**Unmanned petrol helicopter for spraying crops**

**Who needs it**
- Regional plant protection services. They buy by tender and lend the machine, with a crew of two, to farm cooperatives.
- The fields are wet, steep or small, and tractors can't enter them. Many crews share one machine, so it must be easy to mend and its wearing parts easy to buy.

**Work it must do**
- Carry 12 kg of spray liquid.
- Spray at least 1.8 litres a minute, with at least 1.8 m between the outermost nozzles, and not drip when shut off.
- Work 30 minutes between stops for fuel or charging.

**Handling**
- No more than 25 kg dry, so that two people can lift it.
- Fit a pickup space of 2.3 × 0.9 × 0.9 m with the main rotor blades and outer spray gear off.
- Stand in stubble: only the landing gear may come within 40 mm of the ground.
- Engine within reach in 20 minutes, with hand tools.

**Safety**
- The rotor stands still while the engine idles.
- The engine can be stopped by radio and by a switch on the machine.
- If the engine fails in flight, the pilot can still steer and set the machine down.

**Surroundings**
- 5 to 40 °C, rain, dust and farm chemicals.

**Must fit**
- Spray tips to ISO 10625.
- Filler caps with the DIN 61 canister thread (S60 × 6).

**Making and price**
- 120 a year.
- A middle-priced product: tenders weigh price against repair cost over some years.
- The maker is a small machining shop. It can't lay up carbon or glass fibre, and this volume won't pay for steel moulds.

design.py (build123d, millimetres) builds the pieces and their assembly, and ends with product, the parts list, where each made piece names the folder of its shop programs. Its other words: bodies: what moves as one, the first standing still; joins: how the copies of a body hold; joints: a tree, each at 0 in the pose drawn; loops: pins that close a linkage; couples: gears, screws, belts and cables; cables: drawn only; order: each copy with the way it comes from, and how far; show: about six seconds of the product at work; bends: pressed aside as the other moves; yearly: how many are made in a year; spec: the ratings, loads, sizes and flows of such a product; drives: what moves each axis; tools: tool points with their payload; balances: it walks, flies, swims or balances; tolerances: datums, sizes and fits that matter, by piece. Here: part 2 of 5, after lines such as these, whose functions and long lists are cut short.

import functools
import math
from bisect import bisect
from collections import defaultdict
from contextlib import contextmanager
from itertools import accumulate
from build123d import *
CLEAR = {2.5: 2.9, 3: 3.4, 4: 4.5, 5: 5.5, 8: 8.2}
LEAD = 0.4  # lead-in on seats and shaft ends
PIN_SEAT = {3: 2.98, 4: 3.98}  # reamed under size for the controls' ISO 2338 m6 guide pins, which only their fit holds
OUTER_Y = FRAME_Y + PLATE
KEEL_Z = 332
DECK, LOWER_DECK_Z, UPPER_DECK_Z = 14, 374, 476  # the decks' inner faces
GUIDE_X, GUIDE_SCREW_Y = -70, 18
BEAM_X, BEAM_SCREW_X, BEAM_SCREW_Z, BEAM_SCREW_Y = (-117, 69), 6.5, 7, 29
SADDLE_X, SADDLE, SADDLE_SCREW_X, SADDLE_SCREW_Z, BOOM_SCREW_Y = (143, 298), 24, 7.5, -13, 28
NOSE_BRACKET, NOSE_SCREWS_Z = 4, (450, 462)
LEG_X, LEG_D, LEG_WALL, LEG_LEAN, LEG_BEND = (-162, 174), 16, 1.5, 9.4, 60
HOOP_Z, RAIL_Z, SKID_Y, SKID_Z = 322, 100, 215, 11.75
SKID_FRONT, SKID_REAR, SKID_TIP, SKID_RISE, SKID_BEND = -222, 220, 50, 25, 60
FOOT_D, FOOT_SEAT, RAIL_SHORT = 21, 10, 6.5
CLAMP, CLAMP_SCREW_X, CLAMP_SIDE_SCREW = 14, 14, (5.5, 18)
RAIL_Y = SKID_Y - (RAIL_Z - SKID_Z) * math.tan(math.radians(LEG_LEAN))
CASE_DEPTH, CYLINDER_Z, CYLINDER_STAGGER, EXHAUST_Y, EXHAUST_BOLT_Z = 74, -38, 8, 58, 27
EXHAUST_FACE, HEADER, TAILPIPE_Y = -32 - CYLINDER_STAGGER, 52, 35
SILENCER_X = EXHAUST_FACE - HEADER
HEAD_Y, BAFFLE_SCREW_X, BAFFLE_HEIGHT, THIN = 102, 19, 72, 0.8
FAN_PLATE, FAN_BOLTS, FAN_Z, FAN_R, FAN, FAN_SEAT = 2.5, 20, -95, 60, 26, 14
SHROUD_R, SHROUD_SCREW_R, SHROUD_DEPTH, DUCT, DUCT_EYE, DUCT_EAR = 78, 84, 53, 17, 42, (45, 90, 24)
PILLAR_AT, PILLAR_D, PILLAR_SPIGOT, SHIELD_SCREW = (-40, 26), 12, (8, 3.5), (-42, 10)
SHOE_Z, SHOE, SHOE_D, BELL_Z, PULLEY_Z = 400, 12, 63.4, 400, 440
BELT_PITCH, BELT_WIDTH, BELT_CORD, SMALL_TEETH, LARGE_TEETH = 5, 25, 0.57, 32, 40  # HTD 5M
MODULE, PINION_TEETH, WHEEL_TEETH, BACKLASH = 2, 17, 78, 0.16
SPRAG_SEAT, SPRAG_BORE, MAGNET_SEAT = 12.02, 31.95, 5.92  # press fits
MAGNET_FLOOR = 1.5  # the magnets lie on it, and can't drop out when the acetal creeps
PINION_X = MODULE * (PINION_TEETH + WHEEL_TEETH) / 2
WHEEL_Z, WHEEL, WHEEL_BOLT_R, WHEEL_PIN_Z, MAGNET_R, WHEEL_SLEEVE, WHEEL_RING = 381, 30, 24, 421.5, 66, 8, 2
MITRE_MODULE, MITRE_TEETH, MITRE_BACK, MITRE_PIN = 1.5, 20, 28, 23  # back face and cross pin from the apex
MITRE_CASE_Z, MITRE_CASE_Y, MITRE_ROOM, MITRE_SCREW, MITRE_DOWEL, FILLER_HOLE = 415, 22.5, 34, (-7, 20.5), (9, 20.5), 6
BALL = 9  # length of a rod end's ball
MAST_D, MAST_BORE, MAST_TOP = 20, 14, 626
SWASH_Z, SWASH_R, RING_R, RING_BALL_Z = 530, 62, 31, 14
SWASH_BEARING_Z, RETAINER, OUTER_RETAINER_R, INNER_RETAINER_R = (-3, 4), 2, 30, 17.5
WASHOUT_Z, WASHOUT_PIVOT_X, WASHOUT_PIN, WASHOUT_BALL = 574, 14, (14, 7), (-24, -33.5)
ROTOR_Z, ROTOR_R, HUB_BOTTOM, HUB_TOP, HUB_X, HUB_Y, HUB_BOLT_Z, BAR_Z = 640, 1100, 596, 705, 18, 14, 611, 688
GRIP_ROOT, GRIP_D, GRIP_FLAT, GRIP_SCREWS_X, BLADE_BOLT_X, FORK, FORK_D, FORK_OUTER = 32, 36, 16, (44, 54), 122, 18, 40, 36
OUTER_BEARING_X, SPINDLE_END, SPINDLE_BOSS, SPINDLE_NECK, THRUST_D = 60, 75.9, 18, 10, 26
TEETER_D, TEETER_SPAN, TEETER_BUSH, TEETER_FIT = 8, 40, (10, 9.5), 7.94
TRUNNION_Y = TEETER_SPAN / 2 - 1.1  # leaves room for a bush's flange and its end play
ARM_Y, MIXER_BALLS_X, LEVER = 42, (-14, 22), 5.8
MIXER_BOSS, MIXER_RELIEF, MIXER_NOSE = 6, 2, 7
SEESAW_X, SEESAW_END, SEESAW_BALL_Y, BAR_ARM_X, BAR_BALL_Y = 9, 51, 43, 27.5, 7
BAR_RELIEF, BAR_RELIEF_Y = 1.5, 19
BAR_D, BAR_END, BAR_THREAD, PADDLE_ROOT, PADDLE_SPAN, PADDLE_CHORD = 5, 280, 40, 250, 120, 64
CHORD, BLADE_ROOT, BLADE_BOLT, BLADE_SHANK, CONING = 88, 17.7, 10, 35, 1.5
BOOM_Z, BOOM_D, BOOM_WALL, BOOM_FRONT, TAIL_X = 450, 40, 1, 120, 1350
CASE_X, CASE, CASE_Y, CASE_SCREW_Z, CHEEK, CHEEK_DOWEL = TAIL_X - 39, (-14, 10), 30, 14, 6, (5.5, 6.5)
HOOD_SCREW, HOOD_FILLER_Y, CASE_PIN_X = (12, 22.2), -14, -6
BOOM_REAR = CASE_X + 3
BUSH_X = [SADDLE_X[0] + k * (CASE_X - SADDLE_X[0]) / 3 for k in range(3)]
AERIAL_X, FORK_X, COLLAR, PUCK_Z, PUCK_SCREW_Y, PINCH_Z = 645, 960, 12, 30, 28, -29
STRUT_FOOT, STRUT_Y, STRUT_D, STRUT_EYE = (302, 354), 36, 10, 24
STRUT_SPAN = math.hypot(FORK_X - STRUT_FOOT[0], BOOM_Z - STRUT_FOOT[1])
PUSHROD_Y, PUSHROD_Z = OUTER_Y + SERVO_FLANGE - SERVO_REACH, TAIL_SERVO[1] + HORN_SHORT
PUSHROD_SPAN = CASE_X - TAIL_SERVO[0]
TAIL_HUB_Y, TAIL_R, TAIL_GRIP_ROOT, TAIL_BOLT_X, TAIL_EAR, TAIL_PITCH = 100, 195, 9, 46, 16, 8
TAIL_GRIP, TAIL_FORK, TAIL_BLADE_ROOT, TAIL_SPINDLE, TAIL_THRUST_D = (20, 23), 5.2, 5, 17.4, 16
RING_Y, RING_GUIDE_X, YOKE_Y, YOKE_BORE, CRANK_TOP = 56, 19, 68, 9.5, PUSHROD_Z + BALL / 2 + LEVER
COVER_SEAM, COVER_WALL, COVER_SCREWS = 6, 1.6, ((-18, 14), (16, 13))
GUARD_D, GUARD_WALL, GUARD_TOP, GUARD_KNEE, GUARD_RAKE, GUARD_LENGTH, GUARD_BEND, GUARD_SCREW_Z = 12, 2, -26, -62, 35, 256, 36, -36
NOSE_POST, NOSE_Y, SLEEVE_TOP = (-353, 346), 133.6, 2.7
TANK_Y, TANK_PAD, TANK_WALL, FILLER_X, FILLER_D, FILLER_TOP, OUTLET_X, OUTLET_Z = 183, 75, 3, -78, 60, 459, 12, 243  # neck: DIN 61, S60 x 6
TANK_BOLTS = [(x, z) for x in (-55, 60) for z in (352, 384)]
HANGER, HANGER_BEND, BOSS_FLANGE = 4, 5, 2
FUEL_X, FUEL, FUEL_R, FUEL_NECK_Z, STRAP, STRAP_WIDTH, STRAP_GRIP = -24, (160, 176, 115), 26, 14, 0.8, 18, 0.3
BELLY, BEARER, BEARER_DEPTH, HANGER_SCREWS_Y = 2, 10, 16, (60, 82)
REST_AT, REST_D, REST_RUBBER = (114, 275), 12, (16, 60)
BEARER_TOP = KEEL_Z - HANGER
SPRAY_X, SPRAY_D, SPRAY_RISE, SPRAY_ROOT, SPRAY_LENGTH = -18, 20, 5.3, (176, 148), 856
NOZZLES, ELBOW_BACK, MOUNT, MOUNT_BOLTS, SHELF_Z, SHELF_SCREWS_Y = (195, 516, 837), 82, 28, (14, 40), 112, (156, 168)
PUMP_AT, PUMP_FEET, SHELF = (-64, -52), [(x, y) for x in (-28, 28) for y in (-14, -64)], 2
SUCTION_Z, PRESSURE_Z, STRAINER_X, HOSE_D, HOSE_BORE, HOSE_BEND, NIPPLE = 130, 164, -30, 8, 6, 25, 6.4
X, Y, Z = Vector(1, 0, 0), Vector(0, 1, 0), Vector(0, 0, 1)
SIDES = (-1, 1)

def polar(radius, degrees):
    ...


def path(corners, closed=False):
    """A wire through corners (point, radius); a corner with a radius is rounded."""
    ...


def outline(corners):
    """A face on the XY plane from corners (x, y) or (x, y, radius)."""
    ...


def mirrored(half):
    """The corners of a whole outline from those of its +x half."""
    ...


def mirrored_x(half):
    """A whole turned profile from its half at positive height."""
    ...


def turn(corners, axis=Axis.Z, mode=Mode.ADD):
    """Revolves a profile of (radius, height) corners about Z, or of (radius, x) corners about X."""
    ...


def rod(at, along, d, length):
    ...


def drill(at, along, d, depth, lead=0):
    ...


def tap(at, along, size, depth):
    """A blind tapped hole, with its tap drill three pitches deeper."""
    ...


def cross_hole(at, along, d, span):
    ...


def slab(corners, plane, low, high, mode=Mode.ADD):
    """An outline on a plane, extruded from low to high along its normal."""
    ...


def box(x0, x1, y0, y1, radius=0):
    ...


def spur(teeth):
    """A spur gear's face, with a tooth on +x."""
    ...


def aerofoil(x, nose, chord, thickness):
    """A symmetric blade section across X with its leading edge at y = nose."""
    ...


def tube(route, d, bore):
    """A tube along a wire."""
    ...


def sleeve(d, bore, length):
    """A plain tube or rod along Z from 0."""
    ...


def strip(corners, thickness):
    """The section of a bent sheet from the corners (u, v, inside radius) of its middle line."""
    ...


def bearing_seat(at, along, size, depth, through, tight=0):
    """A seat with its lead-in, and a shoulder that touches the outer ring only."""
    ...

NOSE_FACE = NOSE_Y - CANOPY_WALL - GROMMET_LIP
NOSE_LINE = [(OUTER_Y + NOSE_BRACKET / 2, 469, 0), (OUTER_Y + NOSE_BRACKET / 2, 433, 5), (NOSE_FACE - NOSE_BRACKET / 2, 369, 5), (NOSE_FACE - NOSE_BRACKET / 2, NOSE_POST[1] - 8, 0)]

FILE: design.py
def make_nose_bracket():
    """Reaches over a cylinder to the canopy's foremost screw. X points outward, Z is the height."""
    with BuildPart() as part:
        slab(strip(NOSE_LINE, NOSE_BRACKET), Plane.XZ, -STRAP_WIDTH / 2, STRAP_WIDTH / 2)
        for z in NOSE_SCREWS_Z:
            drill((OUTER_Y, 0, z), X, CLEAR[4], NOSE_BRACKET)
        drill((NOSE_FACE, 0, NOSE_POST[1]), -X, 4, NOSE_BRACKET)
    return part.part


HANGER_Y = TANK_Y - TANK_PAD - BOSS_FLANGE - HANGER / 2
HANGER_HALF = (BEAM_X[1] - BEAM_X[0]) / 2
HANGER_MID = sum(BEAM_X) / 2
HANGER_LINE = [(HANGER_SCREWS_Y[0] - 10, -HANGER / 2, 0), (HANGER_Y, -HANGER / 2, HANGER_BEND), (HANGER_Y, 72, 0)]
HANGER_NUTS, CLINCH_HOLE = [(side * HANGER_HALF, y) for side in SIDES for y in HANGER_SCREWS_Y], 6.4


def hanger_faces():
    """The foot's outline (along, outward) and the upright's (along, height), each with its windows, and the upright's holes."""
    foot = [box(-HANGER_HALF - 12, HANGER_HALF + 12, HANGER_LINE[0][0], HANGER_Y + 5, 4), box(-HANGER_HALF + 24, HANGER_HALF - 24, 58, 84, 10)]
    upright = [mirrored([(HANGER_HALF + 12, -5), (HANGER_HALF + 12, 26, 10), (HANGER_HALF + 2, 72, 10)]), box(-18, 18, 20, 56, 10), box(44, 68, 20, 56, 10), box(-68, -44, 20, 56, 10)]
    holes = [(side * (x - HANGER_MID), z - KEEL_Z) for x, z in TANK_BOLTS for side in SIDES]  # both patterns, so one hanger serves both sides
    return foot, upright, holes


def make_tank_hanger():
    """The foot's top is z = 0, and y runs outward. It lies on both bearers, and comes off with its tank by four screws from below."""
    foot, upright, holes = hanger_faces()
    with BuildPart() as part:
        slab(strip(HANGER_LINE, HANGER), Plane.YZ, -HANGER_HALF - 12, HANGER_HALF + 12)
        slab(foot[0], Plane.XY, -10, 80, Mode.INTERSECT)
        slab(upright[0], Plane.XZ, -120, 0, Mode.INTERSECT)
        slab(foot[1], Plane.XY, -10, 1, Mode.SUBTRACT)
        for window in upright[1:]:
            slab(window, Plane.XZ, -120, -90, Mode.SUBTRACT)
        for x, z in holes:
            cross_hole((x, HANGER_Y, z), Y, CLEAR[5], 10)
        for x, y in HANGER_NUTS:
            drill((x, y, 0), -Z, CLINCH_HOLE, HANGER)
    return part.part


def make_tank_bearer():
    """Runs across the frame under a beam, and carries both hangers and both rests. X is to the right, Y up from the hangers' seat."""
    (x, y), step = (REST_AT[0], REST_AT[1] - BEARER_TOP), HANGER - BELLY
    with BuildPart() as part:
        slab(mirrored([(OUTER_Y, step), (OUTER_Y + 6, 0, 5.2), (100, 0, 1), (x - 9, y + 14, 10), (x + 7, y, 5), (x - 2, y - 9, 5), (92, y + 8, 8), (92, -BEARER_DEPTH, 5.2)]), Plane.XY, -BEARER / 2, BEARER / 2)
        for side in SIDES:
            cross_hole((side * x, y, 0), Z, CLEAR[5], BEARER)
            for across in (BEAM_SCREW_Y, *HANGER_SCREWS_Y):
                drill((side * across, -BEARER_DEPTH, 0), Y, CLEAR[5], BEARER_DEPTH + step)
    return part.part


REST_LENGTH = 2 * HANGER_HALF - BEARER


def make_tank_rest():
    """A full tank leans on it with 73 N, which leaves about 18 N of pull on each of the tank's four bosses."""
    with BuildPart() as part:
        turn(mirrored_x([(0, REST_LENGTH / 2), (REST_D / 2 - 0.5, REST_LENGTH / 2), (REST_D / 2, REST_LENGTH / 2 - 0.5)]))
        for side in SIDES:
            tap((0, 0, side * REST_LENGTH / 2), -side * Z, 5, 12)
    return part.part


def make_belly_plate():
    """The fuel tank's pads bear on it."""
    with BuildPart() as part:
        with BuildSketch():
            RectangleRounded(2 * HANGER_HALF + 22, 2 * OUTER_Y, 4)
            RectangleRounded(2 * HANGER_HALF - 24, 20, 8, mode=Mode.SUBTRACT)
            with GridLocations(2 * HANGER_HALF, 2 * BEAM_SCREW_Y, 2, 2):
                Circle(CLEAR[5] / 2, mode=Mode.SUBTRACT)
        extrude(amount=BELLY)
    return part.part


# ---------------------------------------------------------------- undercarriage

def leg_point(side, along):
    """A point on a leg's axis in the y z plane, measured from the skid's axis."""
    dz, dy = polar(along, LEG_LEAN)
    return Vector(0, side * (SKID_Y - dy), SKID_Z + dz)


LEG_LENGTH = (HOOP_Z - SKID_Z) / math.cos(math.radians(LEG_LEAN))
HOOP = [(leg_point(-1, FOOT_SEAT), 0), (leg_point(-1, LEG_LENGTH), LEG_BEND), (leg_point(1, LEG_LENGTH), LEG_BEND), (leg_point(1, FOOT_SEAT), 0)]
SKID = [(Vector(SKID_REAR, 0, 0), 0), (Vector(SKID_FRONT, 0, 0), SKID_BEND), (Vector(SKID_FRONT - polar(SKID_TIP, SKID_RISE)[0], 0, polar(SKID_TIP, SKID_RISE)[1]), 0)]


def make_leg_hoop():
    return tube(path(HOOP), LEG_D, LEG_D - 2 * LEG_WALL)


def make_skid():
    return tube(path(SKID), LEG_D, LEG_D - 2 * LEG_WALL)


def turned_foot():
    with BuildPart() as part:
        r = FOOT_D / 2
        turn([(0, -r), (r - 2, -r), (r, 2 - r), (r, 27), (r - 1, 28), (0, 28)])
        drill((0, 0, 28), -Z, LEG_D + 0.1, 28 - FOOT_SEAT, LEAD)
        drill((0, 0, 28), -Z, LEG_D - 2 * LEG_WALL, 28)
    return part.part


def make_foot():
    with BuildPart() as part:
        add(turned_foot())
        cross_hole((0, 0, 0), X, LEG_D + 0.1, 30)
    return part.part


def rail(span, lean):
    """A tube along X between two legs, notched to fit them."""
    with BuildPart() as part:
        add(Plane((RAIL_SHORT - span / 2, 0, 0), z_dir=X) * sleeve(LEG_D, LEG_D - 2 * LEG_WALL, span - 2 * RAIL_SHORT))
        for side in SIDES:
            dz, dx = polar(1, lean)
            cross_hole((side * span / 2, 0, 0), (-side * dx, 0, dz), LEG_D, 40)
    return part.part


def make_side_rail():
    return rail(LEG_X[1] - LEG_X[0], 0)


def make_cross_rail():
    with BuildPart() as part:
        add(rail(2 * RAIL_Y, LEG_LEAN))
        for side in SIDES:  # notched for the side rail too
            cross_hole((side * RAIL_Y, 0, 0), Y, LEG_D, 40)
    return part.part


# ---------------------------------------------------------------- cooling, clutch and reduction


def duct_outline(inset, x, y, radius):
    """A sketch of the round plenum with an ear under each cylinder."""
    Circle(SHROUD_R - inset)
    add(outline(box(inset - x, x - inset, inset - y, y - inset, radius - inset)))


def shroud_lugs(back):
    with PolarLocations(SHROUD_SCREW_R, 4, 45):
        add(outline([(-back, -7), (7, -7, 6), (7, 7, 6), (-back, 7)]))
        Circle(CLEAR[4] / 2, mode=Mode.SUBTRACT)


def make_fan_plate():
    """Left bright, so that it keeps the silencer's heat off the duct under it."""
    with BuildPart() as part:
        with BuildSketch():
            duct_outline(0, DUCT_EAR[0], HEAD_Y + 2, 8)
            shroud_lugs(12)
            Circle(13, mode=Mode.SUBTRACT)
            with GridLocations(2 * FAN_BOLTS, 2 * FAN_BOLTS, 2, 2):
                Circle(CLEAR[4] / 2, mode=Mode.SUBTRACT)
            for side in SIDES:  # a window under each cylinder; the baffle stands on the plate, and leads the head's air to it as well
                near, far = side * 42, side * (DUCT_EAR[1] - 3)
                front, rear = side * CYLINDER_STAGGER - 32, side * CYLINDER_STAGGER + 32
                add(outline([(front, near, 6), (rear, near, 6), (rear, far, 20), (front, far, 20)]), mode=Mode.SUBTRACT)
        extrude(amount=FAN_PLATE)
    return part.part


def make_fan_duct():
    """Gathers the air of both windows into the fan's eye; the blades run 1.5 under its floor."""
    with BuildPart() as part:
        for inset, mode in ((0, Mode.ADD), (2, Mode.SUBTRACT)):
            with BuildSketch():
                duct_outline(inset, *DUCT_EAR)
            extrude(amount=inset - DUCT, mode=mode)
        with BuildSketch():
            shroud_lugs(7)
        extrude(amount=-DUCT)
        drill((0, 0, -DUCT), Z, 2 * DUCT_EYE, 2)
    return part.part


def make_fan():
    """Backward-swept blades on a disc, 49 m/s at their tips; the hub's top face is z = 0."""
    with BuildPart() as part:
        turn([(7.5, 0), (16, 0), (16, 2.5 - FAN), (FAN_R, 2.5 - FAN), (FAN_R, -FAN), (13, -FAN), (13, -FAN_SEAT), (7.5, -FAN_SEAT)])
        with BuildSketch():
            with PolarLocations(FAN_R - 13, 10):
                SlotOverall(26, 3, rotation=-28)
        extrude(amount=1 - FAN)
        slab(box(0, 9.8, -2.5, 2.5), Plane.XY, -FAN_SEAT, 0, Mode.SUBTRACT)
    return part.part


def make_fan_shroud():
    """The bowl under the nose; its slots let the hot air out and keep fingers from the fan."""
    with BuildPart() as part:
        r, low = SHROUD_R, -SHROUD_DEPTH
        turn([(r, -DUCT), (r, low, 30), (0, low), (0, low + 2), (r - 2, low + 2, 28), (r - 2, -DUCT)])
        with BuildSketch(Plane.XY.offset(-DUCT - 6)):
            with PolarLocations(0, 24, 7.5):
                add(outline([(50, -3.5), (r + 1, -5.5), (r + 1, 5.5), (50, 3.5)]))
        extrude(amount=low, mode=Mode.SUBTRACT)
        with BuildSketch(Plane.XY.offset(-DUCT)):
            shroud_lugs(7)
        extrude(amount=-5)
    return part.part


BAFFLE_LINE, BAFFLE_PLUG_HOLE = [(-33.5, -30, 0), (-33.5, THIN / 2, 1), (33.5, THIN / 2, 1), (33.5, -60, 0)], 21


def make_cylinder_baffle():
    """Wraps a cylinder and its head, so that the air must pass the fins; the short leg ends at the exhaust flange. z = 0 is the head's face."""
    with BuildPart() as part:
        slab(strip(BAFFLE_LINE, THIN), Plane.XZ, -BAFFLE_HEIGHT / 2, BAFFLE_HEIGHT / 2)
        drill((0, 0, 0), Z, BAFFLE_PLUG_HOLE, THIN)
        for side in SIDES:
            drill((side * BAFFLE_SCREW_X, 0, 0), Z, CLEAR[4], THIN)
    return part.part


SHIELD_LINE, SHIELD_WIDTH, SHIELD_TAB = [(-35, THIN / 2, 0), (-68, THIN / 2, 1), (-122, -20, 1), (-122, -62, 1), (-110, -74, 1), (-64, -74, 0)], 168, (34, 23)
SHIELD_SLOT = box(SILENCER_X - 12, 0, TAILPIPE_Y - 12, TAILPIPE_Y + 12, 10)  # for the tailpipe


def make_heat_shield():
    """Wraps the silencer above, ahead and below, and so shades canopy and fan duct. The origin is on the engine's axis, on top of the engine plate."""
    with BuildPart() as part:
        slab(strip(SHIELD_LINE, THIN), Plane.XZ, -SHIELD_WIDTH / 2, SHIELD_WIDTH / 2)
        slab(SHIELD_SLOT, Plane.XY.offset(SHIELD_LINE[-1][1]), -THIN, THIN, Mode.SUBTRACT)
        for side in SIDES:
            slab(box(SHIELD_LINE[0][0] - SHIELD_TAB[1], 0, side * SHIELD_TAB[0] / 2, side * SHIELD_WIDTH, 4), Plane.XY, -1, 2, Mode.SUBTRACT)
            drill((SHIELD_SCREW[0], side * SHIELD_SCREW[1], 0), Z, CLEAR[4], THIN)
    return part.part


SHOE_GAP = [(36, 0, 0), (16, 0, 4), (18, 50, 14), (18.5, 100, 6), (26.1, 130, 10), (26.1, 160, 0)]  # radius, degrees behind the toe, rounding


def make_clutch_shoe():
    """Two leading shoes on springy necks. They touch the liner at 3,400 rpm, with 320 MPa in the necks, and hold 21 N m at 7,800."""
    with BuildPart() as part:
        with BuildSketch():
            Circle(SHOE_D / 2)
            Circle(15 / 2, mode=Mode.SUBTRACT)
            add(outline(box(0, 9.8, -2.5, 2.5)), mode=Mode.SUBTRACT)
            for half in (0, 180):
                gap = path([(polar(r, half - behind), radius) for r, behind, radius in SHOE_GAP])
                add(Face(gap.offset_2d(2.3)), mode=Mode.SUBTRACT)
        extrude(amount=SHOE)
    return part.part


def make_clutch_bell():
    top = UPPER_DECK_Z - BELL_Z
    with BuildPart() as part:
        turn([(33, 0), (35, 0), (35, 22), (33, 24), (12, 24), (12, 32), (6, 32), (6, top), (5, top), (5, top + 6 - LEAD), (5 - LEAD, top + 6), (0, top + 6), (0, 21), (33, 21)])
        bearing_seat((0, 0, 21), Z, "688", 5, 7)
        for k in range(6):
            drill((*polar(22, 60 * k), 20), Z, 12, 5)
        cross_hole((0, 0, PULLEY_Z - 4 - BELL_Z), X, 4, 14)
    return part.part


def make_clutch_liner():
    return sleeve(65.9, SHOE_D + 0.6, 16)


PULLEY_HEIGHT = BELT_WIDTH + 5


def pulley_radius(teeth):
    return teeth * BELT_PITCH / (2 * math.pi) - BELT_CORD


def make_pulley_spacer():
    return sleeve(17, 12.2, PULLEY_Z - WHEEL_Z - WHEEL - 2)


def make_pinion_shaft():
    """Its lower shoulder is z = 0."""
    span, low = UPPER_DECK_Z - LOWER_DECK_Z, WHEEL_Z - LOWER_DECK_Z - 2
    with BuildPart() as part:
        turn([(0, -6), (5 - LEAD, -6), (5, LEAD - 6), (5, 0), (SPRAG_SEAT / 2, 0), (SPRAG_SEAT / 2, span), (5, span), (5, span + 6 - LEAD), (5 - LEAD, span + 6), (0, span + 6)])
        extrude(Pos(0, 0, low) * spur(PINION_TEETH), WHEEL + 4, dir=Z)
        cross_hole((0, 0, BOOM_Z - MITRE_PIN - LOWER_DECK_Z), Y, 3, 14)
    return part.part


def make_main_wheel():
    """34 N m are 436 N on a tooth and 17 MPa at its root (25 with the engine's pulses), against 33 that acetal bears at 60 C."""
    with BuildPart() as part:
        extrude(spur(WHEEL_TEETH), WHEEL, dir=Z)
        drill((0, 0, WHEEL), -Z, 32, WHEEL, LEAD)
        for k in range(6):
            drill((*polar(WHEEL_BOLT_R, 60 * k), 0), Z, WHEEL_SLEEVE, WHEEL)
        for k in range(8):
            drill((*polar(50, 22.5 + 45 * k), 0), Z, 30, WHEEL)
        for side in SIDES:
            drill((side * MAGNET_R, 0, WHEEL), -Z, MAGNET_SEAT, WHEEL - MAGNET_FLOOR)
    return part.part


def make_wheel_sleeve():
    """Takes a screw's preload past the acetal, and the torque out of it at 1 MPa."""
    return sleeve(WHEEL_SLEEVE + 0.04, CLEAR[4], WHEEL)


def make_wheel_ring():
    with BuildPart() as part:
        with BuildSketch():
            Circle(WHEEL_BOLT_R + 7)
            Circle(32.4 / 2, mode=Mode.SUBTRACT)
            with PolarLocations(WHEEL_BOLT_R, 6):
                Circle(CLEAR[4] / 2, mode=Mode.SUBTRACT)
        extrude(amount=WHEEL_RING)
    return part.part


MESH_SHIM, FILLER_AT = 0.5, (3, BOOM_Z - MITRE_PIN - UPPER_DECK_Z)


def make_mitre_case():
    """Holds the front mitre pair in grease. It is dowelled under the upper deck at z = 0, and the boom's end seats in it on a shim that sets the mesh."""
    low, boom, rear = MITRE_CASE_Z - UPPER_DECK_Z, BOOM_Z - UPPER_DECK_Z, SADDLE_X[0] - SADDLE / 2 - 0.5 - PINION_X
    with BuildPart() as part:
        for half, radius, bottom in ((MITRE_CASE_Y, 19, low), (MITRE_CASE_Y + 3, 12, -16)):
            slab([(-19.5, -half, radius), (rear, -half, 1), (rear, half, 1), (-19.5, half, radius)], Plane.XY, bottom, 0)
        drill((0, 0, 0), -Z, MITRE_ROOM, -low - 6)
        drill((0, 0, low), Z, 22, 5, LEAD)
        drill((0, 0, low), Z, 16, 6)
        drill((rear, 0, boom), -X, BOOM_D + 0.1, rear + PINION_X - BOOM_FRONT + MESH_SHIM, LEAD)
        drill((rear, 0, boom), -X, MITRE_ROOM - 1, rear)
        drill((FILLER_AT[0], -MITRE_CASE_Y, FILLER_AT[1]), Y, FILLER_HOLE, 10)  # for the gear's pin, then for grease
        for side in SIDES:
            tap((MITRE_SCREW[0], side * MITRE_SCREW[1], 0), -Z, 4, 9)
            drill((MITRE_DOWEL[0], side * MITRE_DOWEL[1], 0), -Z, 3, 7)
    return part.part


def make_wheel_hub():
    """It stands on the lower mast bearing at z = 0."""
    low, top = WHEEL_Z - LOWER_DECK_Z, WHEEL_PIN_Z + 5.5 - LOWER_DECK_Z
    with BuildPart() as part:
        turn([(10, 0), (13, 0), (13, 2), (15.6, 2), (15.98, 2 + LEAD), (15.98, low + WHEEL), (30, low + WHEEL), (30, low + WHEEL + 6), (16, low + WHEEL + 6), (16, top), (10, top)])
        drill((0, 0, top), -Z, MAST_D, top, LEAD)
        for k in range(6):
            drill((*polar(WHEEL_BOLT_R, 60 * k), 0), Z, 4, top)
        cross_hole((0, 0, WHEEL_PIN_Z - LOWER_DECK_Z), Y, 5, 34)
    return part.part


def make_mast():
    """Lift goes through the collar into the upper bearing. z = 0 is the lower bearing's top."""
    r, collar, top = MAST_D / 2 - 0.01, UPPER_DECK_Z - LOWER_DECK_Z, MAST_TOP - LOWER_DECK_Z
    with BuildPart() as part:
        turn([(MAST_BORE / 2, -12), (r - LEAD, -12), (r, LEAD - 12), (r, collar - 4), (12, collar - 4), (12, collar), (r, collar), (r, top - LEAD), (r - LEAD, top), (MAST_BORE / 2, top)])
        cross_hole((0, 0, WHEEL_PIN_Z - LOWER_DECK_Z), Y, 5, 22)
        cross_hole((0, 0, HUB_BOLT_Z - LOWER_DECK_Z), Y, 5.1, 22)
    return part.part


# ---------------------------------------------------------------- swashplate and rotor head

def make_fixed_ring():
    """Three arms take the servo links, the short one the guide pin"""
    with BuildPart() as part:
        corners = []
        for way, reach in ((0, SWASH_R - BALL / 2), (120, SWASH_R - BALL / 2), (180, 48), (240, SWASH_R - BALL / 2)):
            corners.append(Rot(0, 0, way) * outline(box(0, reach, -5, 5, 2)))
        with BuildSketch(Plane.XY.offset(-6)) as star:
            Circle(30)
            add(corners)
            fillet([v for v in star.vertices() if abs(math.hypot(v.X, v.Y) - 30) < 0.01 and abs(v.Y) > 1], 5)
        extrude(amount=10)
        bearing_seat((0, 0, SWASH_BEARING_Z[1]), -Z, "6808", 7, 10)
        for way in (0, 120, 240):
            tap((*polar(SWASH_R - BALL / 2, way), 0), (*polar(-1, way), 0), 3, 7)
            tap((*polar(OUTER_RETAINER_R, way), SWASH_BEARING_Z[1]), -Z, 3, 7)
        drill((-48, 0, 0), X, PIN_SEAT[4], 11)
    return part.part


def make_turning_ring():
    """The spherical bearing lies in the plane of the four balls, so that both radius links stay in line"""
    with BuildPart() as part:
        z, race, (low, high) = RING_BALL_Z, 34.96 / 2, SWASH_BEARING_Z
        end = low + 0.05  # just short, so that the retainer clamps the inner ring
        turn([(15, z - 6), (15, end), (20 - LEAD, end), (20, end + LEAD), (20, high), (22, high), (22, z - 4), (RING_R, z - 4), (RING_R, z + 3), (RING_R - 1, z + 4), (23, z + 4), (21, z + 6),
              (race + LEAD, z + 6), (race, z + 6 - LEAD), (race, z - 6)])
        for k in range(4):
            tap((*polar(RING_R, 90 * k), RING_BALL_Z), (*polar(-1, 90 * k), 0), 3, 7)
            tap((*polar(INNER_RETAINER_R, 45 + 90 * k), end), Z, 2.5, 7)
    return part.part


def retainer(bore, rim, screw_r, count, start, screw):
    with BuildPart() as part:
        with BuildSketch():
            Circle(rim)
            with PolarLocations(screw_r, count, start):
                Circle(screw + 1.5)
            Circle(bore, mode=Mode.SUBTRACT)
            with PolarLocations(screw_r, count, start):
                Circle(CLEAR[screw] / 2, mode=Mode.SUBTRACT)
        extrude(amount=RETAINER)
    return part.part


def make_outer_retainer():
    """Traps the swash bearing's outer ring in the fixed ring"""
    return retainer(24.5, 30, OUTER_RETAINER_R, 3, 0, 3)


def make_inner_retainer():
    """Traps the swash bearing's inner ring on the turning ring"""
    return retainer(14.5, 21.8, INNER_RETAINER_R, 4, 45, 2.5)


def make_swash_guide():
    """Drawn flat, its foot on y = 0"""
    with BuildPart() as part:
        slab(mirrored([(24, 0), (24, 18, 3), (13, 21, 6), (8.5, 70, 3)]), Plane.XY, -4, 4)
        slab(box(-3.05, 3.05, 16, 80, 3.04), Plane.XY, -4, 4, Mode.SUBTRACT)
        for side in SIDES:
            tap((side * GUIDE_SCREW_Y, 0, 0), Y, 4, 12.5)
    return part.part


ROLLER_WAIST = (6, 9.8)


def make_guide_roller():
    """Rides in the guide's fork and slides on the fixed ring's pin"""
    with BuildPart() as part:
        r, half = (size / 2 for size in ROLLER_WAIST)
        turn([(2.02, -half - 1.4), (4.5, -half - 1.4), (4.5, -half), (r, -half), (r, half), (4.5, half), (4.5, half + 1.4), (2.02, half + 1.4)])
    return part.part


def make_washout_block():
    with BuildPart() as part:
        slab(box(-19, 19, -HUB_Y, HUB_Y, 3), Plane.XY, -8, 8)
        drill((0, 0, 8), -Z, 22, 16, LEAD)
        for side in SIDES:
            cross_hole((side * WASHOUT_PIN[0], side * WASHOUT_PIN[1], 0), Z, 3.05, 16)
            tap((side * WASHOUT_PIVOT_X, -side * HUB_Y, 0), side * Y, 3, 6.5)
    return part.part


def make_washout_bush():
    return sleeve(22.04, MAST_D + 0.04, 16)


WASHOUT_EYE_X = RING_R + BALL / 2


def make_washout_arm():
    near, far = -HUB_Y - 0.1, -HUB_Y - 0.1 - LEVER
    x, y = WASHOUT_BALL
    with BuildPart() as part:
        slab([(x - 4, y, 1), (x + 4, y, 1), (x + 4, far, 3.2), (WASHOUT_EYE_X + 4, far, 8), (WASHOUT_EYE_X + 4, -3, 1), (WASHOUT_EYE_X - 4, -3, 1), (WASHOUT_EYE_X - 4, near, 3.2), (x - 4, near, 8)], Plane.XY, -4.5, 4.5)
        drill((WASHOUT_PIVOT_X, near, 0), -Y, 5.5, LEVER)
        tap((x, y, 0), Y, 3, 7)
        tap((WASHOUT_EYE_X, -3, 0), -Y, 3, 6.5)
    return part.part


def make_pivot_bush():
    return sleeve(5.53, 4, LEVER)


def make_link_eye():
    """The hinged end of a radius link or tail link; its shank points along X."""
    with BuildPart() as part:
        slab([(-4, -4, 3.99), (13, -4, 1), (13, 4, 1), (-4, 4, 3.99)], Plane.XY, -LEVER / 2, LEVER / 2)
        cross_hole((0, 0, 0), Z, 4, LEVER)
        tap((13, 0, 0), -X, 3, 7.5)
    return part.part


def make_rotor_hub():
    """The spindle runs along X through the origin."""
    low, top, bar = HUB_BOTTOM - ROTOR_Z, HUB_TOP - ROTOR_Z, BAR_Z - ROTOR_Z
    with BuildPart() as part:
        slab(mirrored([(HUB_Y, low, 2), (HUB_Y, -17, 8.2), (TRUNNION_Y, -9.5, 3), (TRUNNION_Y, 9.5, 3), (10, 26, 8.2), (10, top, 6)]), Plane.YZ, -HUB_X, HUB_X)
        add(rod((-28, 0, 0), X, 27, 56))
        slab(box(-SEESAW_X - 0.5, SEESAW_X + 0.5, bar - 14, bar + 12, 3.2), Plane.XZ, -HUB_Y, HUB_Y, Mode.SUBTRACT)
        cross_hole((0, 0, 0), X, SPINDLE_BOSS + 1.5, 56)
        drill((0, 0, low), Z, MAST_D, MAST_TOP - HUB_BOTTOM, LEAD)
        cross_hole((0, 0, HUB_BOLT_Z - ROTOR_Z), Y, 5.1, 30)
        cross_hole((0, 0, 0), Y, TEETER_BUSH[0], TEETER_SPAN)
        for side in SIDES:
            drill((side * 28, 0, 0), -side * X, 22, 8, LEAD)
            drill((side * HUB_X, 0, bar), -side * X, 9, HUB_X - SEESAW_X - 2, LEAD)
            drill((side * HUB_X, 0, bar), -side * X, 7.5, HUB_X - SEESAW_X)
            drill((side * WASHOUT_PIN[0], side * WASHOUT_PIN[1], low), Z, PIN_SEAT[3], 10)
    return part.part


def make_spindle():
    """The teeter bolt is pressed through its boss, and passes the drive's 34 N m to two lined bushes in the hub at 16 MPa"""
    with BuildPart() as part:
        turn(mirrored_x([(0, SPINDLE_END), (6 - LEAD, SPINDLE_END), (5.99, SPINDLE_END - LEAD), (5.99, SPINDLE_NECK), (SPINDLE_BOSS / 2, SPINDLE_NECK - 2)]), Axis.X)
        for side in SIDES:
            tap((side * SPINDLE_END, 0, 0), -side * X, 8, 16)
        cross_hole((0, 0, 0), Y, TEETER_FIT, SPINDLE_BOSS + 2)
    return part.part


def make_spindle_spacer():
    return sleeve(15.5, 12.1, GRIP_ROOT - 28)


CONE_AT = Pos(BLADE_BOLT_X, 0, 0) * Rot(0, -CONING, 0)  # the blade's seat in its grip


def turned_grip():
    with BuildPart() as part:
        turn([(0, GRIP_ROOT), (15, GRIP_ROOT), (GRIP_D / 2, GRIP_ROOT + 3), (GRIP_D / 2, 86), (FORK_D / 2, 92), (FORK_D / 2, 134), (17.5, 141), (0, 141)], Axis.X)
        drill((GRIP_ROOT, 0, 0), X, 24, 6, LEAD)
        drill((141, 0, 0), -X, THRUST_D + 0.6, 141 - OUTER_BEARING_X - 11)  # the thrust bearing's shaft washer turns free here
        drill((141, 0, 0), -X, THRUST_D, 141 - OUTER_BEARING_X - 6)
        drill((OUTER_BEARING_X + 6, 0, 0), -X, 24, 6, LEAD)
        cross_hole((80, 0, 0), X, 20, 130)
    return part.part


def make_blade_grip():
    """A blade pulls 5.7 kN: 190 MPa of bending in the bolt's plain shank, which runs through both cheeks, and 75 MPa on each cheek."""
    with BuildPart() as part:
        add(turned_grip())
        seat = Plane(CONE_AT * Plane.XZ.location)
        slab([(-26, -FORK / 2, 5.2), (30, -FORK / 2), (30, FORK / 2), (-26, FORK / 2, 5.2)], seat, -20, 20, Mode.SUBTRACT)
        for side in SIDES:
            slab([(-24, side * FORK_OUTER / 2, 5.2), (30, side * FORK_OUTER / 2), (30, side * 26), (-30, side * 26)], seat, -20, 20, Mode.SUBTRACT)
        slab(box(GRIP_SCREWS_X[0] - 8, GRIP_SCREWS_X[1] + 8, -20, 20), Plane.XZ, GRIP_FLAT, 20, Mode.SUBTRACT)
        for x in GRIP_SCREWS_X:
            drill((x, -GRIP_FLAT, 0), Y, 4, 8)
        cross_hole(CONE_AT.position, CONE_AT.z_axis.direction, BLADE_BOLT, 44)
    return part.part


def make_pitch_arm():
    with BuildPart() as part:
        inner, outer = -GRIP_FLAT, -GRIP_FLAT - 8
        slab([(60, inner, 1), (60, outer, 2), (37, outer, 3.2), (15, -ARM_Y, 6), (-6, -ARM_Y, 2), (-6, 10 - ARM_Y, 2), (12, 10 - ARM_Y, 6), (31, -20, 6), (37, -20, 3.2), (38, inner)], Plane.XY, -6, 6)
        for x in GRIP_SCREWS_X:
            drill((x, inner, 0), -Y, CLEAR[4], 8)
        drill((0, -ARM_Y, 0), Y, 3, 10)
    return part.part


def make_mixer():
    """The pitch link's ball stands on a boss, so that its rod end clears the arm at full pitch."""
    with BuildPart() as part:
        short, long = MIXER_BALLS_X
        slab([(short - 4.5, -4, 3.9), (0, -6.5, 12), (long + 4.5, -4, 3.9), (long + 4.5, 4, 3.9), (0, 6.5, 12), (short - 4.5, 4, 3.9)], Plane.XY, 0, LEVER)
        relief = [(short - 5, -MIXER_NOSE, 0), (0, -MIXER_NOSE, 0), (-MIXER_NOSE, 0, 4), (0, MIXER_NOSE, 0), (short - 5, MIXER_NOSE, 0)]
        slab(relief, Plane.XY, LEVER - MIXER_RELIEF, LEVER, Mode.SUBTRACT)
        add(rod((short, 0, 0), Z, MIXER_BOSS, LEVER))
        drill((0, 0, 0), Z, 5.5, LEVER)
        for x in MIXER_BALLS_X:
            drill((x, 0, 0), Z, 3, LEVER)
    return part.part


def make_seesaw():
    with BuildPart() as part:
        slab(box(-SEESAW_X, SEESAW_X, -SEESAW_END, SEESAW_END, 2), Plane.XY, -7, 7)
        cross_hole((0, 0, 0), Y, 8, 2 * SEESAW_END)
        for side in SIDES:
            drill((0, side * SEESAW_END, 0), -side * Y, 11, 5, LEAD)
            drill((side * SEESAW_X, 0, 0), -side * X, 3, 6)
            drill((side * SEESAW_X, -side * SEESAW_BALL_Y, 0), -side * X, 3, 6)
    return part.part


BAR_ARM_Y = SEESAW_END + 0.5


def make_bar_arm():
    """Feathers the bar; it reaches round the seesaw to the washout link. A relief under its tip clears the rod end at full cyclic with the bar rocked"""
    with BuildPart() as part:
        slab([(11, -BAR_ARM_Y, 1), (11, -BAR_ARM_Y - 8, 1), (-BAR_ARM_X, -BAR_ARM_Y - 8, 10), (-BAR_ARM_X, 4 - BAR_BALL_Y, 1), (6 - BAR_ARM_X, 4 - BAR_BALL_Y, 1), (6 - BAR_ARM_X, -BAR_ARM_Y, 5)], Plane.XY, -4.5, 4.5)
        slab(box(-BAR_ARM_X, 0, -BAR_RELIEF_Y, 0), Plane.XY, -4.5, BAR_RELIEF - 4.5, Mode.SUBTRACT)
        drill((0, -BAR_ARM_Y, 0), -Y, BAR_D + 0.05, 8)
        drill((11, -BAR_ARM_Y - 4, 0), -X, 4, 10)
        drill((-BAR_ARM_X, -BAR_BALL_Y, 0), X, 3, 6)
    return part.part


def make_stabiliser_bar():
    return sleeve(BAR_D, 0, 2 * BAR_END)


PADDLE_INSERT, PADDLE_WEIGHT, PADDLE_WEIGHT_Y = (6.4, 9.5), (5, 100), -11.5


def make_paddle():
    with BuildPart() as part:
        nose = -0.28 * PADDLE_CHORD
        loft([aerofoil(0, nose, PADDLE_CHORD, 11), aerofoil(PADDLE_SPAN - 14, nose, PADDLE_CHORD, 11), aerofoil(PADDLE_SPAN, nose + 6, PADDLE_CHORD - 16, 6)], ruled=True)
        drill((0, 0, 0), X, BAR_D + 0.4, BAR_END - PADDLE_ROOT + 2)
        drill((0, 0, 0), X, *PADDLE_INSERT)
        drill((0, PADDLE_WEIGHT_Y, 0), X, PADDLE_WEIGHT[0] + 0.2, PADDLE_WEIGHT[1])
        slab([(7, -4.1), (24, -2.6), (36, -0.9), (36, 0.9), (24, 2.6), (7, 4.1)], Plane.YZ, 0, PADDLE_SPAN - 16, Mode.SUBTRACT)  # hollow behind the bar
    return part.part


def make_paddle_weight():
    """Balances the paddle about the bar; it bears on the blind end of its hole"""
    return sleeve(PADDLE_WEIGHT[0], 0, PADDLE_WEIGHT[1])


ROD_LENGTHS = {"Servo rod": 55, "Pitch rod": 84, "Mixer rod": 28, "Bar rod": 100}


def make_servo_rod():
    return sleeve(3, 0, ROD_LENGTHS["Servo rod"])


def make_pitch_rod():
    return sleeve(3, 0, ROD_LENGTHS["Pitch rod"])


def make_mixer_rod():
    return sleeve(3, 0, ROD_LENGTHS["Mixer rod"])


def make_bar_rod():
    return sleeve(3, 0, ROD_LENGTHS["Bar rod"])


# ---------------------------------------------------------------- boom and tail

def make_boom():
    """Along X from its front end."""
    with BuildPart() as part:
        add(Plane.YZ * sleeve(BOOM_D, BOOM_D - 2 * BOOM_WALL, BOOM_REAR - BOOM_FRONT))
        for x in BUSH_X:
            drill((x - BOOM_FRONT, 0, 0), -Z, CLEAR[3], BOOM_D)
        drill((CASE_X + CASE_PIN_X - BOOM_FRONT, 0, 0), Z, CLEAR[3], BOOM_D)
    return part.part


def make_boom_bush():
    r = BOOM_D / 2 - BOOM_WALL - 0.1
    with BuildPart() as part:
        turn([(9, -4.5), (r - LEAD, -4.5), (r, LEAD - 4.5), (r, 4.5 - LEAD), (r - LEAD, 4.5), (9, 4.5)])
        drill((0, 0, 4.5), -Z, 21, 7, LEAD)
        tap((r, 0, 0), -X, 3, 5.5)
    return part.part


DRIVE_TUBE, DRIVE_D = (PINION_X + 13, TAIL_X - 13), 11.95  # ground, so that the bearings slide on


def make_drive_tube():
    with BuildPart() as part:
        add(Plane.YZ * sleeve(DRIVE_D, 9, DRIVE_TUBE[1] - DRIVE_TUBE[0]))
        for x in (PINION_X + MITRE_PIN, TAIL_X - MITRE_PIN):
            cross_hole((x - DRIVE_TUBE[0], 0, 0), Z, 3, 14)
    return part.part


GUIDE_LUG = [(PUSHROD_Y - 7, PUSHROD_Z - BOOM_Z - 7, 3), (PUSHROD_Y + 7, PUSHROD_Z - BOOM_Z - 7, 6), (PUSHROD_Y + 7, -28, 6), (23, -16, 8)]

def collar_ring(corners):
    """A slit ring round the boom with its pinch screw and the pushrod's guide; X is to the right, Y up."""
    slab(corners, Plane.XY, -COLLAR / 2, COLLAR / 2)
    cross_hole((0, 0, 0), Z, BOOM_D, COLLAR)
    slab(box(-1.8, 1.8, -110, -10), Plane.XY, -COLLAR, COLLAR, Mode.SUBTRACT)
    cross_hole((PUSHROD_Y, PUSHROD_Z - BOOM_Z, 0), Z, 8.5, COLLAR)
    drill((-8, PINCH_Z, 0), X, CLEAR[4], 8)
    tap((0, PINCH_Z, 0), X, 4, 10)


def make_aerial_collar():
    with BuildPart() as part:
        shelf = mirrored([(23, PUCK_Z - 5, 1.8), (PUCK_SCREW_Y + 4, PUCK_Z - 5, 1), (PUCK_SCREW_Y + 4, PUCK_Z, 1)])
        collar_ring([(-8, PINCH_Z - 6, 2), (10, PINCH_Z - 6, 3), *GUIDE_LUG, *shelf, (-23, -13, 16), (-8, -22, 2)])
        for side in SIDES:
            drill((side * PUCK_SCREW_Y, PUCK_Z, 0), -Y, CLEAR[3], 5)
    return part.part


FORK_TOE, FORK_SPLAY = (24, -84), 32


def make_strut_collar():
    """Takes both struts; its forked stem carries the two receiver aerials."""
    (x, y), (dx, dy) = FORK_TOE, polar(4.5, FORK_SPLAY)
    fork = mirrored([(8, -52, 20), (x + dx, y + dy, 1), (x - dx, y - dy, 1), (1, -56)])[::-1]
    lugs = mirrored([(23, -6, 2), (STRUT_Y - 2, -6, 1), (STRUT_Y - 2, 6, 1), (23, 6, 2), (13, 23, 16)])
    with BuildPart() as part:
        collar_ring([*fork, (8, PUSHROD_Z - BOOM_Z - 7, 2), *GUIDE_LUG[1:], *lugs, (-23, -13, 8), (-8, -22, 2)])
        for side in SIDES:
            tap((side * (STRUT_Y - 2), 0, 0), -side * X, 4, 9)
            drill((side * x, y, 0), (-side * dy, dx, 0), 4, 8)
    return part.part


def make_strut():
    return sleeve(STRUT_D, STRUT_D - 2, round(STRUT_SPAN - 2 * STRUT_EYE, 1))


def make_strut_end():
    """The eye is at the origin, the spigot along Z."""
    with BuildPart() as part:
        turn([(0, -6), (4, -6), (5, -5), (5, STRUT_EYE), (3.95, STRUT_EYE), (3.95, STRUT_EYE + 14), (3.5, STRUT_EYE + 15), (0, STRUT_EYE + 15)])
        for side in SIDES:
            slab(box(-6, 6, -7, STRUT_EYE - 4), Plane.XZ, min(side * 2, side * 6), max(side * 2, side * 6), Mode.SUBTRACT)
        cross_hole((0, 0, 0), Y, CLEAR[4], 6)
    return part.part


PUSHROD_TUBE = PUSHROD_SPAN - 2 * 22


def make_tail_pushrod():
    return sleeve(7, 5, PUSHROD_TUBE)


def make_pushrod_end():
    """Glued into the tube; an M3 stud for the rod end."""
    with BuildPart() as part:
        turn([(0, -12), (2, -12), (2.45, -11.5), (2.45, 0), (3.5, 0), (3.5, 3), (1.5, 3), (1.5, 12.6), (1.1, 13), (0, 13)])
    return part.part


def make_tail_case():
    """The boom runs along Z; X is to the right, Y up. It carries the drive tube's last bearing, and the cheeks on dowels, so it fixes the rear mesh."""
    front, rear = CASE
    with BuildPart() as part:
        slab(mirrored([(10, -47, 3), (10, -24, 5.2), (CASE_Y, -19, 2), (CASE_Y, 19, 2), (14, 26, 4)]), Plane.XY, front, rear)
        drill((0, 0, front), Z, BOOM_D + 0.1, BOOM_REAR - CASE_X - front, LEAD)
        bearing_seat((0, 0, rear), -Z, "6801", 5, rear - front)
        for side in SIDES:
            tap((side * HOOD_SCREW[0], HOOD_SCREW[1], rear), -Z, 3, 7)
            for way in SIDES:
                tap((side * CASE_Y, way * CASE_SCREW_Z, 0), -side * X, 4, 9)
                drill((side * CASE_Y, way * CHEEK_DOWEL[1], CHEEK_DOWEL[0]), -side * X, 4, 6)
        drill((0, -47, 0), Y, GUARD_D + 0.1, 47 + GUARD_TOP)
        drill((-10, GUARD_SCREW_Z, 0), X, CLEAR[3], 10)
        drill((0, GUARD_SCREW_Z, 0), X, 3, 10)
        drill((0, 26, CASE_PIN_X), -Y, 3, 10)
    return part.part


def make_gear_hood():
    """Shuts the rear mitre pair in its grease, between case and cheeks, on liquid gasket. The origin is the gears' apex"""
    front, rear = CASE_X + CASE[1] - TAIL_X, RING_GUIDE_X + 6
    with BuildPart() as part:
        slab([(front, -19), (rear, -19, 5), (rear, 19, 5), (front, 19)], Plane.XZ, -CASE_Y, CASE_Y)
        slab([(front, -17), (rear - 2, -17, 3), (rear - 2, 17, 3), (front, 17)], Plane.XZ, 2 - CASE_Y, CASE_Y - 2, Mode.SUBTRACT)
        slab([(front, -11.7), (11.7, -11.7, 11.6), (11.7, 11.7, 11.6), (front, 11.7)], Plane.XZ, -CASE_Y, CASE_Y, Mode.SUBTRACT)  # passes over shaft and hub
        slab(box(-HOOD_SCREW[0] - 4, HOOD_SCREW[0] + 4, 17, HOOD_SCREW[1] + 3.5, 2), Plane.YZ, front, front + 2.5)
        for side in SIDES:
            drill((front, side * HOOD_SCREW[0], HOOD_SCREW[1]), X, CLEAR[3], 2.5)
        drill((RING_GUIDE_X, CASE_Y, 0), -Y, 5, 2)
        drill((0, HOOD_FILLER_Y, 19), -Z, FILLER_HOLE, 2)
    return part.part


def make_tail_cheek():
    """The tail shaft's bearing is at the origin, and the inner face is z = 0"""
    front = CASE_X - TAIL_X
    with BuildPart() as part:
        slab(box(front - 8, RING_GUIDE_X + 6, -19, 19, 5), Plane.XY, -CHEEK, 0)
        bearing_seat((0, 0, 0), -Z, "688", 5, CHEEK)
        drill((RING_GUIDE_X, 0, 0), -Z, 4.05, CHEEK)
        for side in SIDES:
            drill((front, side * CASE_SCREW_Z, 0), -Z, CLEAR[4], CHEEK)
            drill((front + CHEEK_DOWEL[0], side * CHEEK_DOWEL[1], 0), -Z, 4, CHEEK)
            for x, z in COVER_SCREWS:
                drill((x, side * z, 0), -Z, 3, CHEEK)
    return part.part


def make_tail_shaft():
    end = TAIL_HUB_Y + 7
    with BuildPart() as part:
        turn([(0, -CASE_Y - 5), (3.6, -CASE_Y - 5), (3.99, LEAD - CASE_Y - 5), (3.99, -CASE_Y), (5.99, -CASE_Y), (5.99, CASE_Y), (3.99, CASE_Y), (3.99, end - LEAD), (3.6, end), (0, end)])
        cross_hole((0, 0, MITRE_PIN), X, 3, 14)
        cross_hole((0, 0, TAIL_HUB_Y), Y, 3, 10)
    return part.part


def make_tail_hub():
    root, end = TAIL_GRIP_ROOT, TAIL_GRIP_ROOT + TAIL_SPINDLE
    with BuildPart() as part:
        turn(mirrored_x([(0, end), (3.7, end), (3.995, end - 0.3), (3.995, root), (4.8, root), (4.8, root - 1), (6.5, root - 1), (7.5, root - 2)]), Axis.X)
        cross_hole((0, 0, 0), Z, 8, 16)
        cross_hole((0, 0, 0), Y, 3, 16)
        for side in SIDES:
            tap((side * end, 0, 0), -side * X, 4, 8.5)
    return part.part


TAIL_GRIP_TIP, TAIL_FORK_DEPTH = TAIL_BOLT_X + 7, 19


def make_tail_grip():
    """At 6,240 rpm blade, grip and bolt pull 1.15 kN, a third of the thrust bearing's static rating."""
    root, tip, (y, z) = TAIL_GRIP_ROOT, TAIL_GRIP_TIP, (size / 2 for size in TAIL_GRIP)
    with BuildPart() as part:
        slab([(root, -y, 1), (tip, -y, 1), (tip, y, 1), (root + 6, y, 3.2), (root + 6, TAIL_EAR + 4, 1), (root, TAIL_EAR + 4, 1)], Plane.XY, -z, z)
        for side in SIDES:
            slab([(y, side * 4, 3.2), (25, side * 4), (25, side * 14), (y, side * 14)], Plane.YZ, root - 1, root + 12, Mode.SUBTRACT)
        slab(box(tip - TAIL_FORK_DEPTH, 60, -TAIL_FORK / 2, TAIL_FORK / 2), Plane.XZ, -y, y, Mode.SUBTRACT)
        bearing_seat((root, 0, 0), X, "MR148", 4, 12)
        for d, start in ((14, 8), (TAIL_THRUST_D, 12), (TAIL_THRUST_D + 0.4, 15)):  # outer bearing, housing washer, and room for the shaft washer
            drill((root + start, 0, 0), X, d, 50)
        drill((root, TAIL_EAR, 0), X, 3, 6)
        cross_hole((TAIL_BOLT_X, 0, 0), Z, 5.05, 2 * z)
    return part.part


def make_pitch_sleeve():
    """The pitch ring's middle is z = 0."""
    with BuildPart() as part:
        top = YOKE_Y - RING_Y + 4
        bearing, yoke = 10.008 / 2, (YOKE_BORE + 0.05) / 2
        turn([(4.02, -4), (6.2, -4), (6.2, -2.5), (bearing, -2.5), (bearing, 2.1), (yoke, 2.4), (yoke, top - LEAD), (yoke - LEAD, top), (4.02, top)])
    return part.part


YOKE_FACE_X = TAIL_GRIP_ROOT - BALL / 2 - 3


def make_pitch_yoke():
    with BuildPart() as part:
        half = [(YOKE_FACE_X, 7.5, 3.2), (YOKE_FACE_X, TAIL_EAR + 4, 1), (-7.5, TAIL_EAR + 4, 1), (-7.5, -7.5, 2.6)]
        slab([*half, *[(-x, -y, r) for x, y, r in half]], Plane.XY, -4, 4)
        add(rod((0, 0, 0), -Z, 12.6, YOKE_Y - RING_Y - 2.5))
        cross_hole((0, 0, 0), Z, YOKE_BORE, 30)
        for side in SIDES:
            drill((side * YOKE_FACE_X, side * TAIL_EAR, 0), -side * X, 3, 9)
    return part.part


RING_TIGHT = 0.014  # N7: the control load pushes both ways


def make_pitch_ring():
    """X points aft to the guide pin, Y down to the pin that the bellcrank moves. The blades pull the bearing toward the hub, against the shoulder."""
    with BuildPart() as part:
        slab([(-12.5, -12.5, 11), (8, -12.5, 10), (RING_GUIDE_X + 4.5, -4, 3.5), (RING_GUIDE_X + 4.5, 4, 3.5), (5, 19, 3), (-5, 19, 3), (-12.5, 6, 10)], Plane.XY, -3.5, 3.5)
        bearing_seat((0, 0, -3.5), Z, "6800", 6, 7, RING_TIGHT)
        cross_hole((RING_GUIDE_X, 0, 0), Z, PIN_SEAT[4], 7)
        drill((0, 19, 0), -Y, PIN_SEAT[3], 7)
    return part.part


def make_crank_bracket():
    """Drawn flat: X is to the right, Y up from the boom axis"""
    face, low = CASE_Y + CHEEK, CRANK_TOP + 0.1 - BOOM_Z
    with BuildPart() as part:
        slab([(face, 19), (face + 4, 19, 1), (face + 4, low + 5.5, 1), (RING_Y + 5, low + 5.5, 1), (RING_Y + 5, low), (face, low)], Plane.XY, -5, 5)
        for side in SIDES:
            drill((face, side * CASE_SCREW_Z, 0), X, CLEAR[4], 4)
        drill((RING_Y, low, 0), Y, 3, 6)
    return part.part


def make_bellcrank():
    """The pivot is at the origin; the long arm's slot takes the pitch ring's pin."""
    out, back = TAIL_X - CASE_X, PUSHROD_Y - RING_Y
    with BuildPart() as part:
        slab([(-5.5, 5.5, 5), (-4.5, back - 4.5, 4), (4.5, back - 4.5, 4), (5.5, -5, 6), (out + 6, -4.5, 4), (out + 6, 4.5, 4)], Plane.XY, -LEVER, 0)
        slab(box(out - 3, out + 3.5, -1.53, 1.53, 1.52), Plane.XY, -LEVER, 0, Mode.SUBTRACT)
        drill((0, 0, 0), -Z, 5.5, LEVER)
        drill((0, back, 0), -Z, 3, LEVER)
    return part.part


GUARD = [(Vector(0, 0, GUARD_TOP), 0), (Vector(0, 0, GUARD_KNEE), GUARD_BEND), (Vector(polar(GUARD_LENGTH, GUARD_RAKE)[1], 0, GUARD_KNEE - polar(GUARD_LENGTH, GUARD_RAKE)[0]), 0)]


def make_tail_guard():
    with BuildPart() as part:
        add(tube(path(GUARD), GUARD_D, GUARD_D - 2 * GUARD_WALL))
        cross_hole((0, 0, GUARD_SCREW_Z), Y, CLEAR[3], 14)
    return part.part


# ---------------------------------------------------------------- spray boom

ARM_AT = Pos(SPRAY_ROOT[0] - RAIL_Y, SPRAY_ROOT[1] - RAIL_Z) * Rot(0, 0, SPRAY_RISE)  # the arm's root in its mount


def make_arm_mount():
    """The rail runs along Z through the origin; X points outward, Y up."""
    shelf, along = SHELF_Z - RAIL_Z, ARM_AT.x_axis.direction
    corner = lambda x, y, r=0: (*tuple((ARM_AT * Pos(x, y)).position)[:2], r)
    with BuildPart() as part:
        slab([(19, 0.5), (19, 26, 5.2), corner(50, -14, 2), corner(50, 14, 3), corner(4, 14, 3), corner(4, -14, 2), (-14, 26, 5.2), (-14, shelf, 5.2), (SHELF_SCREWS_Y[0] - RAIL_Y - 6, shelf, 1),
              (SHELF_SCREWS_Y[0] - RAIL_Y - 6, shelf - 7, 1), (-26, 0.5)], Plane.XY, -MOUNT / 2, MOUNT / 2)
        cross_hole((0, 0, 0), Z, LEG_D, MOUNT)
        drill(ARM_AT.position, along, SPRAY_D + 0.1, 60)
        for x in MOUNT_BOLTS:  # pinch the arm through the wall
            drill((ARM_AT * Pos(x, 0, MOUNT / 2)).position, -Z, 4, 8)
        for side in SIDES:
            tap((side * CLAMP_SCREW_X, 0.5, 0), Y, 4, 9)
        for y in SHELF_SCREWS_Y:
            drill((y - RAIL_Y, shelf, 0), -Y, 4, shelf)
    return part.part


def make_spray_arm():
    """A wet boom along X."""
    with BuildPart() as part:
        add(Plane.YZ * sleeve(SPRAY_D, SPRAY_D - 2, SPRAY_LENGTH))
        for x in NOZZLES:
            drill((x - ELBOW_BACK, 0, 0), Z, 7, SPRAY_D)
    return part.part


def make_arm_inlet():
    with BuildPart() as part:
        turn([(2, -15), (2.6, -15), (NIPPLE / 2, -13), (NIPPLE / 2, -2), (10, -2), (10, 0), (8.95, 0), (8.95, 9), (8.5, 10), (2, 10)])
    return part.part


def make_arm_plug():
    with BuildPart() as part:
        turn([(0, -3), (9, -3), (10, -2), (10, 0), (8.95, 0), (8.95, 7), (8.5, 8), (0, 8)])
    return part.part


def make_pump_shelf():
    """Ties the two arm mounts together; x is measured from the spray arms."""
    end, pump = SHELF_SCREWS_Y[1] + 7, Vector(PUMP_AT) - Vector(SPRAY_X, 0)
    with BuildPart() as part:
        with BuildSketch():
            add(outline([(14, -end, 3), (14, end, 3), (-14, end, 3), (-14, 30, 20), (pump.X - 38, -46, 10), (pump.X - 38, -126, 8), (-14, -146, 8), (-14, -end, 3)]))
            add(outline(box(pump.X - 18, pump.X + 18, -104, -62, 8)), mode=Mode.SUBTRACT)
            with Locations(*[(0, side * y) for y in SHELF_SCREWS_Y for side in SIDES], *[pump + Vector(foot) for foot in PUMP_FEET]):
                Circle(CLEAR[4] / 2, mode=Mode.SUBTRACT)
        extrude(amount=SHELF)
    return part.part


# ---------------------------------------------------------------- bought parts, to their catalogue sizes

def shank(d, length):
    tip = min(0.12 * d, 0.6)
    return [(0, -length), (d / 2 - tip, -length), (d / 2, tip - length), (d / 2, 0)]


def socket(key, top, depth):
    slab([polar(key / math.sqrt(3), 60 * k) for k in range(6)], Plane.XY, top - depth, top, Mode.SUBTRACT)
